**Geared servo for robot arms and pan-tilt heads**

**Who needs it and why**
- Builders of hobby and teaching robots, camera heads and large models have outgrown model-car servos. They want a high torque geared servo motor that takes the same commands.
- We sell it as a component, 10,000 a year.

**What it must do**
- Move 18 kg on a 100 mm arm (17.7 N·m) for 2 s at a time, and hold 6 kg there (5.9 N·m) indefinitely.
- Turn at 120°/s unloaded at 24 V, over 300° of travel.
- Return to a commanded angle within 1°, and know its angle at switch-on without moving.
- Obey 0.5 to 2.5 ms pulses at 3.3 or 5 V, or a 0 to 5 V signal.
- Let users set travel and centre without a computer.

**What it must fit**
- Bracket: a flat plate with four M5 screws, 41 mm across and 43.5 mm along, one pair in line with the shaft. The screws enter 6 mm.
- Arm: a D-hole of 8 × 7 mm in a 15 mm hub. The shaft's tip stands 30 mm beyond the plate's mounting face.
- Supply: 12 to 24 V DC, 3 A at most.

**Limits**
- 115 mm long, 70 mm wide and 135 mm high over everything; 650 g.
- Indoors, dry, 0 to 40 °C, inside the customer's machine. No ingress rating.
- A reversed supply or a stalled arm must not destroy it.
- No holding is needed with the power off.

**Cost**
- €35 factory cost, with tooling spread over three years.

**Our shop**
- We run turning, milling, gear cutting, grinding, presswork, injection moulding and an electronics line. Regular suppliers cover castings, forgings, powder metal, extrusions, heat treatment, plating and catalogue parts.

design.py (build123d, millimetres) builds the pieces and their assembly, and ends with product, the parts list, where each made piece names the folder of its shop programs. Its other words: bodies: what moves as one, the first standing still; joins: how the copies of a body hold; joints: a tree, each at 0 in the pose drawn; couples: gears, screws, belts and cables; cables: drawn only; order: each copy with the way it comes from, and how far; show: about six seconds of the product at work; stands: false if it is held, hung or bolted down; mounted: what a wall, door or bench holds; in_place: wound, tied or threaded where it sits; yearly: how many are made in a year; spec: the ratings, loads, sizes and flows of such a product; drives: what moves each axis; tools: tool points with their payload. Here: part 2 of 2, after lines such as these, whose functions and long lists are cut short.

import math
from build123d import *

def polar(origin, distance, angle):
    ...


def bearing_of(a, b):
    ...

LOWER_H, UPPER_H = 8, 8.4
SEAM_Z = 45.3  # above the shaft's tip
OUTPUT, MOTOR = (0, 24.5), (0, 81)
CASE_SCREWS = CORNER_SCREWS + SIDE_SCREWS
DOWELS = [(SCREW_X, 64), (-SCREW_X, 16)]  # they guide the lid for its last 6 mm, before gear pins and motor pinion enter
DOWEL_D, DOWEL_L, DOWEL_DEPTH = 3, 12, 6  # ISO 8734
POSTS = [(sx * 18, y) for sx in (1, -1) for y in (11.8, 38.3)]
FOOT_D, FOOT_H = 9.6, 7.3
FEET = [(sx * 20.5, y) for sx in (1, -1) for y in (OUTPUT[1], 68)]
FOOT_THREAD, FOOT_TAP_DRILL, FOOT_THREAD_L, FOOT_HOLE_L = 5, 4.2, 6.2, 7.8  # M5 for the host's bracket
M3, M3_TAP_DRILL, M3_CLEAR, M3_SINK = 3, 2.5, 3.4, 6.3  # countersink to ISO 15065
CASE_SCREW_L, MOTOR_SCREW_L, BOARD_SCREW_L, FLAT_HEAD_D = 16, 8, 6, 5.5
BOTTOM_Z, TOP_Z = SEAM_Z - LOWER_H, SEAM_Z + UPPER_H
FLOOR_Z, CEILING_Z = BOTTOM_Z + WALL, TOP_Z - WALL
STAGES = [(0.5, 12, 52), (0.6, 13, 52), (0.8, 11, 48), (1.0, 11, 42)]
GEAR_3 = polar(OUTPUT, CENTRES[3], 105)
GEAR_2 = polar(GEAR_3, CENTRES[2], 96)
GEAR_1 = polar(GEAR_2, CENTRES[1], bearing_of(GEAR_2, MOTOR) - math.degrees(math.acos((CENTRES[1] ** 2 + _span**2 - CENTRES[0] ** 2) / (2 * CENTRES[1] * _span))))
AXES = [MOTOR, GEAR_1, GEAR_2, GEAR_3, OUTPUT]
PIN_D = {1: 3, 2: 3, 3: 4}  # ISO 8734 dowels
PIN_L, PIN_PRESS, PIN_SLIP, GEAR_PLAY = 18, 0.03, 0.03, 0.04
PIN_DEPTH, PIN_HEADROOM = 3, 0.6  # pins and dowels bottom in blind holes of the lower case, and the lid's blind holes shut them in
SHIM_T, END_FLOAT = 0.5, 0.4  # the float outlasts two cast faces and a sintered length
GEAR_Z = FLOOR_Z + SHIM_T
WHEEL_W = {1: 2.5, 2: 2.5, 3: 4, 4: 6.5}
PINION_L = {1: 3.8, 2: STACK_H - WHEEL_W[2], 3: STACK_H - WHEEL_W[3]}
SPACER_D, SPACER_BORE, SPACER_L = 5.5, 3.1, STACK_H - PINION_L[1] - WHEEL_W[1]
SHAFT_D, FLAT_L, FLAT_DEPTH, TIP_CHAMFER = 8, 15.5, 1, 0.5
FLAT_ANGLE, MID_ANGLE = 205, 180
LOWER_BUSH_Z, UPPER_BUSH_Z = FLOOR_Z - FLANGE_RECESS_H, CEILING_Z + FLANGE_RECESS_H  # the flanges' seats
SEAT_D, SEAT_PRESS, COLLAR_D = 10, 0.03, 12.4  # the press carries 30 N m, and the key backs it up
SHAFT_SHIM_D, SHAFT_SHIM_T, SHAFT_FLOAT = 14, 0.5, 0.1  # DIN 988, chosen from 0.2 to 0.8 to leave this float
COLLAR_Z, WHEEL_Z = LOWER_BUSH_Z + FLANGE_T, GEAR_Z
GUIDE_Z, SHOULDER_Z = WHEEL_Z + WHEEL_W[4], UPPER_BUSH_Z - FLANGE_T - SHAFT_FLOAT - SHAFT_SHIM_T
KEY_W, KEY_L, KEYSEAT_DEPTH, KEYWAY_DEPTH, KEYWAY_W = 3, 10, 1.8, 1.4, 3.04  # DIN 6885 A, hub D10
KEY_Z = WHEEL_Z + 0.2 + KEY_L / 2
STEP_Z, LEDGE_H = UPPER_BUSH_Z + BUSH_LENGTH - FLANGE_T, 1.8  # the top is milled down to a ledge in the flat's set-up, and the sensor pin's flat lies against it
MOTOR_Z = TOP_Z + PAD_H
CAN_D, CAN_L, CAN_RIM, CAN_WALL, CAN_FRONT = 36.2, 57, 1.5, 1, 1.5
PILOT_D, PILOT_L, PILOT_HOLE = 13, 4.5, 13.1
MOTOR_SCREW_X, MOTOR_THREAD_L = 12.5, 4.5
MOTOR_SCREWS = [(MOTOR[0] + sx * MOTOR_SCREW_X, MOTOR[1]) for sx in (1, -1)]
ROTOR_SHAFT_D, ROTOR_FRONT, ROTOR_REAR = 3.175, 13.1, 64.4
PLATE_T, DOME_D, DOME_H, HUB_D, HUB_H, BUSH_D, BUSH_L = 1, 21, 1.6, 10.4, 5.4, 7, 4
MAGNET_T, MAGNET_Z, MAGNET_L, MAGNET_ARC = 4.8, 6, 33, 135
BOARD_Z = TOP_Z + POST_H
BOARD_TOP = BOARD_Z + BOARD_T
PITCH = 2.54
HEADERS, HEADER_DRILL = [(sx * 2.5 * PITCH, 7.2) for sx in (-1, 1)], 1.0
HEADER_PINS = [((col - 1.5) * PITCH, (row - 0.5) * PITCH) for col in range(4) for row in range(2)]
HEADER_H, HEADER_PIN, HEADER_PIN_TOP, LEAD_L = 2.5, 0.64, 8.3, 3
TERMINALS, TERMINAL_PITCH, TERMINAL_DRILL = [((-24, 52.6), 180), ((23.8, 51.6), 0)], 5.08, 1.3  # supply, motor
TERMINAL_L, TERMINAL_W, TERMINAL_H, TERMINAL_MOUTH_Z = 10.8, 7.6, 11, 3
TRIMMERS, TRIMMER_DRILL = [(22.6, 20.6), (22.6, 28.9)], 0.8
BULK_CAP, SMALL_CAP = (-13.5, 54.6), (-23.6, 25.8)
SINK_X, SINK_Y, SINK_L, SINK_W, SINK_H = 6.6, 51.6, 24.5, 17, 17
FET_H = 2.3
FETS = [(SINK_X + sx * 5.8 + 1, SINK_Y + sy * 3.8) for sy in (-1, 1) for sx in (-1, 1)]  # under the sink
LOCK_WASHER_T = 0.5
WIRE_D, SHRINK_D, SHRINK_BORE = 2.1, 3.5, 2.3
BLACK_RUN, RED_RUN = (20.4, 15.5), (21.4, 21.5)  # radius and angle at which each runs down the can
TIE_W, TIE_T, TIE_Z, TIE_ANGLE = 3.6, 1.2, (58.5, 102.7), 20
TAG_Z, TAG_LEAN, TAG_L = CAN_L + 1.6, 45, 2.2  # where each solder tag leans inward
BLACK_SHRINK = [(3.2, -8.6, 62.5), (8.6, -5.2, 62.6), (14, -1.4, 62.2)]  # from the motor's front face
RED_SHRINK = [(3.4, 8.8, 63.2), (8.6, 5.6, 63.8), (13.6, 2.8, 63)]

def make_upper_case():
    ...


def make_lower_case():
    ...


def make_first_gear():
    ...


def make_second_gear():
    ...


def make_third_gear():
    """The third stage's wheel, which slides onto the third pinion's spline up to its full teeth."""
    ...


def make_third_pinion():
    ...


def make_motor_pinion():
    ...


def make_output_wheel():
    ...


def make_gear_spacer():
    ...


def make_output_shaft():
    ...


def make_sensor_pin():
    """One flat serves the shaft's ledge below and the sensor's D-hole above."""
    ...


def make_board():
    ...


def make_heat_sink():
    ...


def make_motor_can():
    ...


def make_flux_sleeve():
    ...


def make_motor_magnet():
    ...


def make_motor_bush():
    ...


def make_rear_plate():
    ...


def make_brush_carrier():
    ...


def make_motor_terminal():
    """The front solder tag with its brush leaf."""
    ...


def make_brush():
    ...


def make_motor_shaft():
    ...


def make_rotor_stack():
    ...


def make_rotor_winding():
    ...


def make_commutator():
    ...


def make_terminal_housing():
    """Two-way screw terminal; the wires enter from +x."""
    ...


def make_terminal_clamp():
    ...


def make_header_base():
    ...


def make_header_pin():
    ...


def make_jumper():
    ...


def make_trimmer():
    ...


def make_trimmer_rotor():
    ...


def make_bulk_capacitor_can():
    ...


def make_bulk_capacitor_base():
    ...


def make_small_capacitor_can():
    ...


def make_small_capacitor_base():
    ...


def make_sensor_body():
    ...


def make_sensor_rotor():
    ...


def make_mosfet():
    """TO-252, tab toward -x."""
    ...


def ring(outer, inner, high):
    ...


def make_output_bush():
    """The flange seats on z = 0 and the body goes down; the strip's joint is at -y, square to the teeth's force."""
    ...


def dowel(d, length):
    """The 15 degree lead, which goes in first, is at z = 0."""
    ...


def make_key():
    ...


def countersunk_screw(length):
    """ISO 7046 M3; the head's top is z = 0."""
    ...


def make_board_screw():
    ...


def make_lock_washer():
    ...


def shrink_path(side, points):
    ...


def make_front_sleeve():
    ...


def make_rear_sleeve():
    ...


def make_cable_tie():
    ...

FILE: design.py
# ================================================================ assembly
def mesh_angles():
    """How far each shaft is turned, from the motor to the output, so that every tooth lies in a gap."""
    angles = [FLAT_ANGLE]
    for (_, small, large), pinion, wheel in zip(STAGES[::-1], AXES[-2::-1], AXES[:0:-1]):
        toward = bearing_of(wheel, pinion)
        angles.insert(0, toward + 180 - (180 - large * (toward - angles[0])) % 360 / small)
    return angles


def at(xy, z, turn=0):
    return Location((*xy, z), (0, 0, turn))


def flipped(xy, z):
    return Location((*xy, z), (180, 0, 0))


if __name__ == "__main__":
    turn = mesh_angles()
    motor, rotor, output = at(MOTOR, MOTOR_Z), at(MOTOR, MOTOR_Z, turn[0]), at(OUTPUT, 0, turn[4])
    shim_z = (FLOOR_Z, CEILING_Z - SHIM_T)
    pin_z, third = FLOOR_Z - PIN_DEPTH, at(GEAR_3, GEAR_Z, turn[3])
    output_bush, case_dowel, thin_pin = make_output_bush(), dowel(DOWEL_D, DOWEL_L), dowel(PIN_D[1], PIN_L)
    thin_shim, thick_shim = ring(6, PIN_D[1] + 0.05, SHIM_T), ring(8, PIN_D[3] + 0.05, SHIM_T)
    case_screw, motor_screw, board_screw, lock_washer = countersunk_screw(CASE_SCREW_L), countersunk_screw(MOTOR_SCREW_L), make_board_screw(), make_lock_washer()
    magnet, bush, tag, brush, tie = make_motor_magnet(), make_motor_bush(), make_motor_terminal(), make_brush(), make_cable_tie()
    housing, clamp, header, header_pin, jumper = make_terminal_housing(), make_terminal_clamp(), make_header_base(), make_header_pin(), make_jumper()
    trimmer, trimmer_rotor, mosfet = make_trimmer(), make_trimmer_rotor(), make_mosfet()
    (mode_x, header_y), (signal_x, _), jumper_z = *HEADERS, BOARD_TOP + HEADER_H
    assembly = Compound(children=[
        at((0, 0), SEAM_Z) * make_lower_case(),  # Lower case-1
        at((0, 0), SEAM_Z) * make_upper_case(),  # Upper case-1
        *[flipped(xy, BOTTOM_Z) * case_screw for xy in CASE_SCREWS],  # Case screw
        *[at(xy, SEAM_Z - DOWEL_DEPTH) * case_dowel for xy in DOWELS],  # Case dowel
        at(OUTPUT, LOWER_BUSH_Z) * output_bush,  # Output bush-1
        flipped(OUTPUT, UPPER_BUSH_Z) * output_bush,  # Output bush-2
        output * make_output_shaft(),  # Output shaft-1
        output * Pos(0, 0, WHEEL_Z) * make_output_wheel(),  # Output wheel-1
        output * Pos(SEAT_D / 2 - KEYSEAT_DEPTH, 0, KEY_Z) * Rot(0, 90, 0) * make_key(),  # Key-1
        output * Pos(0, 0, SHOULDER_Z) * ring(SHAFT_SHIM_D, SHAFT_D + 0.05, SHAFT_SHIM_T),  # Shaft shim-1
        at(OUTPUT, STEP_Z, FLAT_ANGLE - MID_ANGLE) * make_sensor_pin(),  # Sensor pin-1
        *[at(xy, pin_z) * thin_pin for xy in (GEAR_1, GEAR_2)],  # Gear pin
        at(GEAR_3, pin_z) * dowel(PIN_D[3], PIN_L),  # Third gear pin-1
        *[at(xy, z) * thin_shim for z in shim_z for xy in (GEAR_1, GEAR_2)],  # Shim
        *[at(GEAR_3, z) * thick_shim for z in shim_z],  # Third gear shim
        at(GEAR_1, GEAR_Z + PINION_L[1], turn[1]) * make_first_gear(),  # First gear-1
        at(GEAR_1, shim_z[1] - SPACER_L) * make_gear_spacer(),  # Gear spacer-1
        at(GEAR_2, GEAR_Z + WHEEL_W[2], turn[2]) * make_second_gear(),  # Second gear-1
        third * make_third_pinion(),  # Third pinion-1
        third * Pos(0, 0, PINION_L[3]) * make_third_gear(),  # Third gear-1
        rotor * Pos(0, 0, -ROTOR_FRONT) * make_motor_pinion(),  # Motor pinion-1
        motor * make_motor_can(),  # Motor can-1
        motor * make_flux_sleeve(),  # Flux sleeve-1
        motor * make_rear_plate(),  # Motor rear plate-1
        motor * make_brush_carrier(),  # Brush carrier-1
        *[motor * Rot(0, 0, a - MAGNET_ARC / 2) * magnet for a in (90, 270)],  # Motor magnet
        *[motor * Pos(0, 0, z) * bush for z in (-PILOT_L, CAN_L + HUB_H - BUSH_L - 0.3)],  # Motor bush
        *[motor * Rot(0, 0, a) * tag for a in (0, 180)],  # Motor terminal
        *[motor * Rot(0, 0, a) * brush for a in (0, 180)],  # Motor brush
        rotor * make_motor_shaft(),  # Motor shaft-1
        rotor * make_rotor_stack(),  # Rotor stack-1
        rotor * make_rotor_winding(),  # Rotor winding-1
        rotor * make_commutator(),  # Commutator-1
        *[flipped(xy, CEILING_Z) * motor_screw for xy in MOTOR_SCREWS],  # Motor screw
        motor * make_front_sleeve(),  # Front shrink sleeve-1
        motor * make_rear_sleeve(),  # Rear shrink sleeve-1
        *[at(MOTOR, z, TIE_ANGLE) * tie for z in TIE_Z],  # Cable tie
        at((0, 0), BOARD_Z) * make_board(),  # Board-1
        *[at(xy, BOARD_TOP) * lock_washer for xy in POSTS],  # Lock washer
        *[at(xy, BOARD_TOP + LOCK_WASHER_T, 20) * board_screw for xy in POSTS],  # Board screw
        *[at(xy, BOARD_TOP) * mosfet for xy in FETS],  # MOSFET
        at((SINK_X, SINK_Y), BOARD_TOP + FET_H) * make_heat_sink(),  # Heat sink-1
        *[at(xy, BOARD_TOP, a) * housing for xy, a in TERMINALS],  # Terminal block
        *[at(xy, BOARD_TOP, a) * Pos(0, side * TERMINAL_PITCH / 2) * clamp for xy, a in TERMINALS for side in (-1, 1)],  # Terminal clamp
        *[at(xy, BOARD_TOP) * header for xy in HEADERS],  # Header
        *[at(xy, BOARD_TOP) * Pos(*spot) * header_pin for xy in HEADERS for spot in HEADER_PINS],  # Header pin
        at((mode_x, header_y - PITCH / 2), jumper_z) * jumper,  # Red jumper-1
        at((mode_x + 1.5 * PITCH, header_y), jumper_z, 90) * jumper,  # Red jumper-2
        at((mode_x, header_y + PITCH / 2), jumper_z) * jumper,  # Blue jumper-1
        at((signal_x + 1.5 * PITCH, header_y), jumper_z, 90) * jumper,  # Blue jumper-2
        *[at(xy, BOARD_TOP) * trimmer for xy in TRIMMERS],  # Trimmer
        *[at(xy, BOARD_TOP) * trimmer_rotor for xy in TRIMMERS],  # Trimmer rotor
        at(BULK_CAP, BOARD_TOP, 180) * make_bulk_capacitor_base(),  # Bulk capacitor-1
        at(BULK_CAP, BOARD_TOP, 180) * make_bulk_capacitor_can(),  # Bulk capacitor can-1
        at(SMALL_CAP, BOARD_TOP, 270) * make_small_capacitor_base(),  # Small capacitor-1
        at(SMALL_CAP, BOARD_TOP, 270) * make_small_capacitor_can(),  # Small capacitor can-1
        at(OUTPUT, BOARD_TOP) * make_sensor_body(),  # Position sensor-1
        at(OUTPUT, BOARD_TOP, FLAT_ANGLE - MID_ANGLE) * make_sensor_rotor(),  # Sensor rotor-1
    ])


def copies(name, count, first=1):
    return [f"{name}-{k}" for k in range(first, first + count)]


def thread(male, start, end, d=M3, pitch=0.5):
    return {"male": male, "d": d, "pitch": pitch, "from": list(start), "to": list(end)}


def bought(name, material, finish, grams, **more):
    return {"bought": name, "material": material, "finish": finish, "grams": grams, **more}


def motor_wire(side, shrink, run, over_rim, tail):
    """From a motor tag through its sleeve, over the rim, down the can under both ties, and on to the terminal block."""
    origin, path = Vector(*MOTOR, MOTOR_Z), shrink_path(side, shrink)
    first = TAG_L / path.length
    spots = [first + (1 - first) * k / 5 for k in range(6)]
    points = [["frame", list(origin + path @ s), list(path % s)] for s in spots]
    points += [["frame", list(p)] for p in over_rim]
    points += [["frame", [*polar(MOTOR, *run), z], [0, 0, -1]] for z in (TIE_Z[1] + 3, TIE_Z[1] - 3, TIE_Z[0] + 5)]
    return points + [["frame", list(p)] for p in tail[:-1]] + [["frame", list(tail[-1]), [-1, 0, 0]]]


(_tx, _ty), _mouth = TERMINALS[1][0], BOARD_TOP + TERMINAL_MOUTH_Z
RED_WIRE = motor_wire(1, RED_SHRINK, RED_RUN, [(17.8, 85.6, 116.2)],
                      [(20.3, 87.4, 57.4), (21.8, 81, 55), (20.6, 71, 56), (17, 62, 58.8), (13, 54, 60.2), (14.5, 47.8, 59), (21, 47.2, 56), (27.5, 48, 56), (31.2, 48.8, 61.5), (28.6, 49, 66.8), (_tx, _ty - TERMINAL_PITCH / 2, _mouth)])
BLACK_WIRE = motor_wire(-1, BLACK_SHRINK, BLACK_RUN, [(18.6, 83.2, 115.4)],
                        [(19.9, 85.2, 58.5), (19.4, 79, 55.2), (18.2, 71, 57.4), (15.4, 63, 60.6), (15.2, 55, 60.8), (17.2, 50.6, 58.8), (22, 50.2, 56.2), (27.5, 51, 56.2), (31.2, 52.8, 61.5), (28.6, 54, 66.8), (_tx, _ty + TERMINAL_PITCH / 2, _mouth)])

MOTOR_NAME = "brushed DC motor 555, 24 V, 6000 rpm, 5.45 A stalled, with flux sleeve"
SENSOR_NAME = "hollow-rotor rotary position sensor 10k, 333 degrees, 4 mm D-hole"
TERMINAL_NAME = "rising-clamp screw terminal KF127, 2 ways at 5.08 mm, 10 A"
HEADER_NAME = "pin header 2x4, 2.54 mm pitch, straight"
TRIMMER_NAME = "cermet trimmer 3362P, 10k"
BULK_NAME, SMALL_NAME = "electrolytic capacitor 220uF 50V, 10 x 10.5", "electrolytic capacitor 100uF 16V, 6.3 x 5.4"
SEMS_NAME = "pan head screw M3x6, cross recess, with captive lock washer"
STATOR = ["Motor can-1", "Flux sleeve-1", "Motor rear plate-1", "Brush carrier-1", *(c for name in ("Motor magnet", "Motor bush", "Motor terminal", "Motor brush") for c in copies(name, 2))]
ROTOR = ["Motor shaft-1", "Rotor stack-1", "Rotor winding-1", "Commutator-1"]
SOLDERED = [*copies("MOSFET", 4), *copies("Terminal clamp", 4), *copies("Header pin", 16), *copies("Trimmer", 2), "Bulk capacitor-1", "Small capacitor-1", "Position sensor-1"]
JUMPERS = {"Red jumper-1": (3, 5), "Red jumper-2": (7, 8), "Blue jumper-1": (4, 6), "Blue jumper-2": (15, 16)}  # the header pins that each bridges
SHAFTS = ["motor rotor", "first gear", "second gear", "third gear", "output"]
MESHES = [["Motor pinion-1", "First gear-1"], ["First gear-1", "Second gear-1"], ["Second gear-1", "Third gear-1"], ["Third pinion-1", "Output wheel-1"]]
TRAVEL, PEAK_TORQUE = 300, 17.7
TRAVEL_ENDS = [MID_ANGLE - FLAT_ANGLE + side * TRAVEL / 2 for side in (-1, 1)]


def put(names, way=(0, 0, 1), travel=30):
    return {"put": [names] if isinstance(names, str) else names, "from": list(way), "travel": travel}


BELOW = (0, 0, -1)
product = {
    "name": "Geared servo, 180 kg cm, 12-24 V",
    "yearly": 10000,
    "pieces": {
        "Lower case": {"folder": "lower_case", "material": "aluminium A380", "finish": "aluminium",
                       "threads": [thread(False, (*xy, -LOWER_H - FOOT_H), (*xy, FOOT_THREAD_L - LOWER_H - FOOT_H), FOOT_THREAD, 0.8) for xy in FEET]},
        "Upper case": {"folder": "upper_case", "material": "aluminium A380", "finish": "aluminium"},
        "Output shaft": {"folder": "output_shaft", "material": "alloy steel 42CrMo4", "finish": "nickel"},
        "Output wheel": {"folder": "output_wheel", "material": "case-hardening steel 16MnCr5", "finish": "steel"},
        "First gear": {"folder": "first_gear", "material": "sintered steel", "finish": "steel"},
        "Second gear": {"folder": "second_gear", "material": "sintered steel", "finish": "steel"},
        "Third gear": {"folder": "third_gear", "material": "case-hardening steel 16MnCr5", "finish": "steel"},
        "Third pinion": {"folder": "third_pinion", "material": "case-hardening steel 16MnCr5", "finish": "steel"},
        "Motor pinion": {"folder": "motor_pinion", "material": "alloy steel 42CrMo4", "finish": "steel"},
        "Gear spacer": {"folder": "gear_spacer", "material": "brass C360", "finish": "brass"},
        "Sensor pin": {"folder": "sensor_pin", "material": "brass C360", "finish": "brass"},
        "Heat sink": {"folder": "heat_sink", "material": "aluminium 6063-T6", "finish": "#151517 anodised"},
        "Board": {"folder": "board", "material": "FR4", "finish": "#1c4f7c plastic"},
        "Output bush": bought("flanged composite bush 8 x 10 x 7.5, flange 15", "mild steel strip with sintered bronze and PTFE lining", "tin-plated steel", 2.33),
        "Case dowel": bought("hardened dowel pin 3 m6 x 12, steel, ISO 8734", "hardened steel, 60 HRC", "ground steel", 0.66),
        "Gear pin": bought("hardened dowel pin 3 m6 x 18, steel, ISO 8734", "hardened steel, 60 HRC", "ground steel", 1),
        "Third gear pin": bought("hardened dowel pin 4 m6 x 18, steel, ISO 8734", "hardened steel, 60 HRC", "ground steel", 1.8),
        "Shim": bought("shim ring 3 x 6 x 0.5, steel, DIN 988", "steel strip, cold rolled", "steel", 0.08),
        "Third gear shim": bought("shim ring 4 x 8 x 0.5, steel, DIN 988", "steel strip, cold rolled", "steel", 0.15),
        "Shaft shim": bought("shim ring 8 x 14 x 0.5, steel, DIN 988", "steel strip, cold rolled", "steel", 0.41),
        "Key": bought("parallel key DIN6885 A 3 x 3 x 10, steel C45", "steel C45", "bright steel", 0.66),
        "Case screw": bought("countersunk screw ISO 7046 M3x16, cross recess, with thread-locking patch", "steel", "zinc steel", 0.9, threads=[thread(True, (0, 0, -1.7), (0, 0, -CASE_SCREW_L))]),
        "Motor screw": bought("countersunk screw ISO 7046 M3x8, cross recess, with thread-locking patch", "steel", "zinc steel", 0.5, threads=[thread(True, (0, 0, -1.7), (0, 0, -MOTOR_SCREW_L))]),
        "Board screw": bought(SEMS_NAME, "steel", "nickel", 0.6, threads=[thread(True, (0, 0, 0), (0, 0, -BOARD_SCREW_L))]),
        "Lock washer": bought(SEMS_NAME, "spring steel", "blackened spring steel", 0.06),
        "Motor can": bought(MOTOR_NAME, "steel", "zinc steel", 62, threads=[thread(False, (sx * MOTOR_SCREW_X, 0, 0), (sx * MOTOR_SCREW_X, 0, MOTOR_THREAD_L)) for sx in (1, -1)]),
        "Flux sleeve": bought(MOTOR_NAME, "steel", "#aab5b9 paint", 32),
        "Motor rear plate": bought(MOTOR_NAME, "steel", "zinc steel", 7),
        "Brush carrier": bought(MOTOR_NAME, "PA6", "#c9c6bd plastic", 2),
        "Motor magnet": bought(MOTOR_NAME, "ferrite", "dark grey", 24),
        "Motor bush": bought(MOTOR_NAME, "sintered bronze", "bronze", 0.8),
        "Motor terminal": bought(MOTOR_NAME, "brass, tinned", "tin", 0.3),
        "Motor brush": bought(MOTOR_NAME, "metal graphite", "dark grey", 0.3),
        "Motor shaft": bought(MOTOR_NAME, "hardened steel", "steel", 5),
        "Rotor stack": bought(MOTOR_NAME, "electrical steel", "steel", 47),
        "Rotor winding": bought(MOTOR_NAME, "copper", "copper", 22),
        "Commutator": bought(MOTOR_NAME, "copper", "copper", 3),
        "Front shrink sleeve": bought("heat-shrink tube 4.8 x 24", "polyolefin", "black rubber", 0.15, flexible=True),
        "Rear shrink sleeve": bought("heat-shrink tube 4.8 x 23", "polyolefin", "black rubber", 0.15, flexible=True),
        "Cable tie": bought("cable tie 3.6 x 200, nylon, 180 N", "pa66", "black plastic", 0.8, flexible=True),
        "MOSFET": bought("N-channel MOSFET QM6006D, 60 V 35 A, TO-252, losing 0.2 W at 3 A", "epoxy and copper", "black plastic", 0.35),
        "Terminal block": bought(TERMINAL_NAME, "pa66", "#6fc383 plastic", 0.7),
        "Terminal clamp": bought(TERMINAL_NAME, "brass, tinned", "tin", 0.6),  # cage, screw and pin as one piece, closed on its wire
        "Header": bought(HEADER_NAME, "PBT", "#e8d23a plastic", 0.15),
        "Header pin": bought(HEADER_NAME, "brass, tinned", "tin", 0.04),
        "Red jumper": bought("jumper 2.54 mm, spring clip contact, red", "PBT", "#bd3444 plastic", 0.1),
        "Blue jumper": bought("jumper 2.54 mm, spring clip contact, blue", "PBT", "#2f7cc6 plastic", 0.1),
        "Trimmer": bought(TRIMMER_NAME, "PBT", "#2676c0 plastic", 0.45),
        "Trimmer rotor": bought(TRIMMER_NAME, "PBT", "#c4c0bc plastic", 0.02),  # set by screwdriver and kept by its own friction; it has no joint here
        "Bulk capacitor": bought(BULK_NAME, "PPS", "black plastic", 0.2),
        "Bulk capacitor can": bought(BULK_NAME, "aluminium", "aluminium", 1.2),
        "Small capacitor": bought(SMALL_NAME, "PPS", "black plastic", 0.06),
        "Small capacitor can": bought(SMALL_NAME, "aluminium", "aluminium", 0.25),
        "Position sensor": bought(SENSOR_NAME, "PPS", "black plastic", 0.35),
        "Sensor rotor": bought(SENSOR_NAME, "PPS", "black plastic", 0.05),
    },
    "bodies": {
        "frame": ["Lower case-1", "Upper case-1"],
        "output": ["Output shaft-1", "Output wheel-1", "Key-1", "Shaft shim-1", "Sensor pin-1", "Sensor rotor-1"],
        "third gear": ["Third pinion-1", "Third gear-1"], "second gear": ["Second gear-1"], "first gear": ["First gear-1"],
        "motor rotor": [*ROTOR, "Motor pinion-1"],
    },
    "joins": [
        ["Output bush-1", "Lower case-1", "press"], ["Output bush-2", "Upper case-1", "press"],
        *[[pin, "Lower case-1", "press"] for pin in (*copies("Gear pin", 2), "Third gear pin-1", *copies("Case dowel", 2))],
        ["Output wheel-1", "Output shaft-1", "press"], ["Sensor pin-1", "Output shaft-1", "press"],
        ["Motor pinion-1", "Motor shaft-1", "press"],
        ["Third gear-1", "Third pinion-1", "glue"],  # the spline carries the torque, 27 MPa at the peak; retaining compound fills its play and cures with the pair centred in a jig
        ["Sensor rotor-1", "Sensor pin-1", "glue"],  # once the board is screwed down, a drop of soft lacquer takes up the flat's lost motion
        *[[part, "Board-1", "solder"] for part in SOLDERED],  # trimmers, capacitors and sensor are soldered by metal leads, drawn as part of their bodies
        *[["Heat sink-1", fet, "glue"] for fet in copies("MOSFET", 4)],  # thermal adhesive, which also insulates
        *[[cap, f"Header pin-{n}", "clamp"] for cap, pair in JUMPERS.items() for n in pair],  # a bronze clip inside each jumper grips and bridges the pins
        ["Front shrink sleeve-1", "Motor terminal-1", "crimp"], ["Rear shrink sleeve-1", "Motor terminal-2", "crimp"],  # shrunk by heat over the soldered joint
        *[[strap, "Motor can-1", "tie"] for strap in copies("Cable tie", 2)],  # drawn tight round can and wires and held by its own pawl
    ],
    "joints": [
        {"name": "output", "type": "hinge", "on": "frame", "moves": "output", "at": [*OUTPUT, SEAM_Z], "axis": [0, 0, 1], "range": TRAVEL_ENDS},
        *[{"name": name, "type": "hinge", "on": "frame", "moves": name, "at": [*xy, SEAM_Z], "axis": [0, 0, 1]} for name, xy in zip(SHAFTS[3::-1], AXES[3::-1])],
    ],
    "couples": [{"follows": SHAFTS[k], "drive": SHAFTS[k + 1], "ratio": -STAGES[k][2] / STAGES[k][1], "between": MESHES[k]} for k in (3, 2, 1, 0)],
    # 6000 rpm / 288.8 is 125 degrees a second; 2.7 A gives 0.095 N m, which at 65% is the peak torque. The lasting torque is taken as a third of it.
    "drives": [{"joint": "output", "by": ["Motor can-1", "Motor shaft-1"], "rated": 5.9, "peak": PEAK_TORQUE, "speed": 120, "brake": False}],
    "tools": [{"on": "Output shaft-1", "at": [*OUTPUT, FLAT_L / 2], "payload_kg": 6}],  # carried 100 mm out on the user's arm plate

    # Rails: VM, 12-24 V 3 A, from the supply terminal J1 through the self-resetting fuse F1 (2 A) and Q5, which blocks a reversed supply, for the bridge Q1-Q4;
    #        10.6 V 0.1 A from the step-down converter U4 for the gate drivers U2 and U3; 5 V 50 mA from U5 for the controller U1.
    # Motor: bridge -> shunt R1 -> self-resetting fuse F2 -> terminal J2 -> red and black wires, 0.75 mm2. The shunt lies in the motor's own lead, so through U6
    #        U1 reads the true current at any duty and in both senses. It allows 2.7 A (peak torque) for 3 s, then 1.1 A (lasting torque, 5 W in the winding).
    #        F2 (1.5 A) holds that on a warm board, and opens on a stall at 24 V if U1 fails to.
    # Braking: above 27.6 V on VM, Q6 trips U1's break input, both low sides close, and the winding takes the energy. D1 takes only surges.
    # Position sensor RV3: on the board, read by U1. Command: header J4, pulses of 3.3 or 5 V through Q7, timed by the crystal Y1; J4 and the jumpers' header J3 both have 5 V on pin 3 only.
    # There is no holding brake, fan or stop button; the host cuts VM.
    "cables": [{"d": WIRE_D, "finish": "#d9202e plastic", "through": RED_WIRE}, {"d": WIRE_D, "finish": "black plastic", "through": BLACK_WIRE}],
    "order": [
        put("Lower case-1"),
        put("Output bush-1"),
        put([*copies("Gear pin", 2), "Third gear pin-1", *copies("Case dowel", 2)]),
        put([*copies("Shim", 2), "Third gear shim-1"]),
        put("Second gear-1"),
        {"group": "output", "steps": [put("Output shaft-1"), put("Key-1", (*polar((0, 0), 1, FLAT_ANGLE), 0), 10), put("Output wheel-1"), put("Sensor pin-1", travel=10)]},
        put("@output", travel=60),
        put("First gear-1"), put("Gear spacer-1"),
        {"group": "third gear", "steps": [put("Third pinion-1"), put("Third gear-1", travel=10)]},
        put("@third gear"), put("Shaft shim-1"),
        put([*copies("Shim", 2, 3), "Third gear shim-2"]),  # teeth and pins then get 4 g of lithium grease, which is no piece here
        {"group": "lid", "steps": [
            put("Upper case-1"), put("Output bush-2", BELOW),
            {"group": "motor", "steps": [put(STATOR + ROTOR), put("Motor pinion-1", BELOW, 10)]},
            put("@motor"), put(copies("Motor screw", 2), BELOW)]},
        put("@lid", travel=40),  # it sinks by its own weight on shaft and dowels while the motor creeps at 2 V, so that the pinion drops into mesh
        put(copies("Case screw", 6), BELOW),
        {"group": "controller", "steps": [
            put("Board-1"), put(copies("MOSFET", 4)), put(["Position sensor-1", "Sensor rotor-1"]),
            put(["Bulk capacitor-1", "Bulk capacitor can-1"]), put(["Small capacitor-1", "Small capacitor can-1"]),
            *[put([f"Trimmer-{n}", f"Trimmer rotor-{n}"]) for n in (1, 2)],
            *[put([f"Header-{n}", *copies("Header pin", 8, 8 * n - 7)]) for n in (1, 2)],
            *[put([f"Terminal block-{n}", *copies("Terminal clamp", 2, 2 * n - 1)]) for n in (1, 2)],
            put("Heat sink-1")]},
        put("@controller", travel=70),
        *[put([f"Board screw-{n}", f"Lock washer-{n}"]) for n in (1, 2, 3, 4)],
        *[put(cap, travel=10) for cap in JUMPERS],
        {"put": ["Front shrink sleeve-1"], "in_place": "threaded"}, {"put": ["Rear shrink sleeve-1"], "in_place": "threaded"},
        {"put": copies("Cable tie", 2), "in_place": "tied"},
    ],
    "show": [{"move": {"output": TRAVEL_ENDS[1]}, "seconds": 1.3, "steady": True}, {"move": {"output": TRAVEL_ENDS[0]}, "seconds": 3, "steady": True}, {"move": {"output": 0}, "seconds": 1.7, "steady": True}],
    "stands": False,
    "mounted": ["Lower case-1"],
    "spec": {"grams": 540, "volts": 24, "watts": 72, "mates": [["Lower case-1", "M5"]],
             "loads": [{"joint": "output", "newton_metres": PEAK_TORQUE},
                       {"on": "Output shaft-1", "newtons": 177, "way": [1, 0, 0], "at": [*OUTPUT, FLAT_L / 2]}]},  # 18 kg hung on a 100 mm arm
}
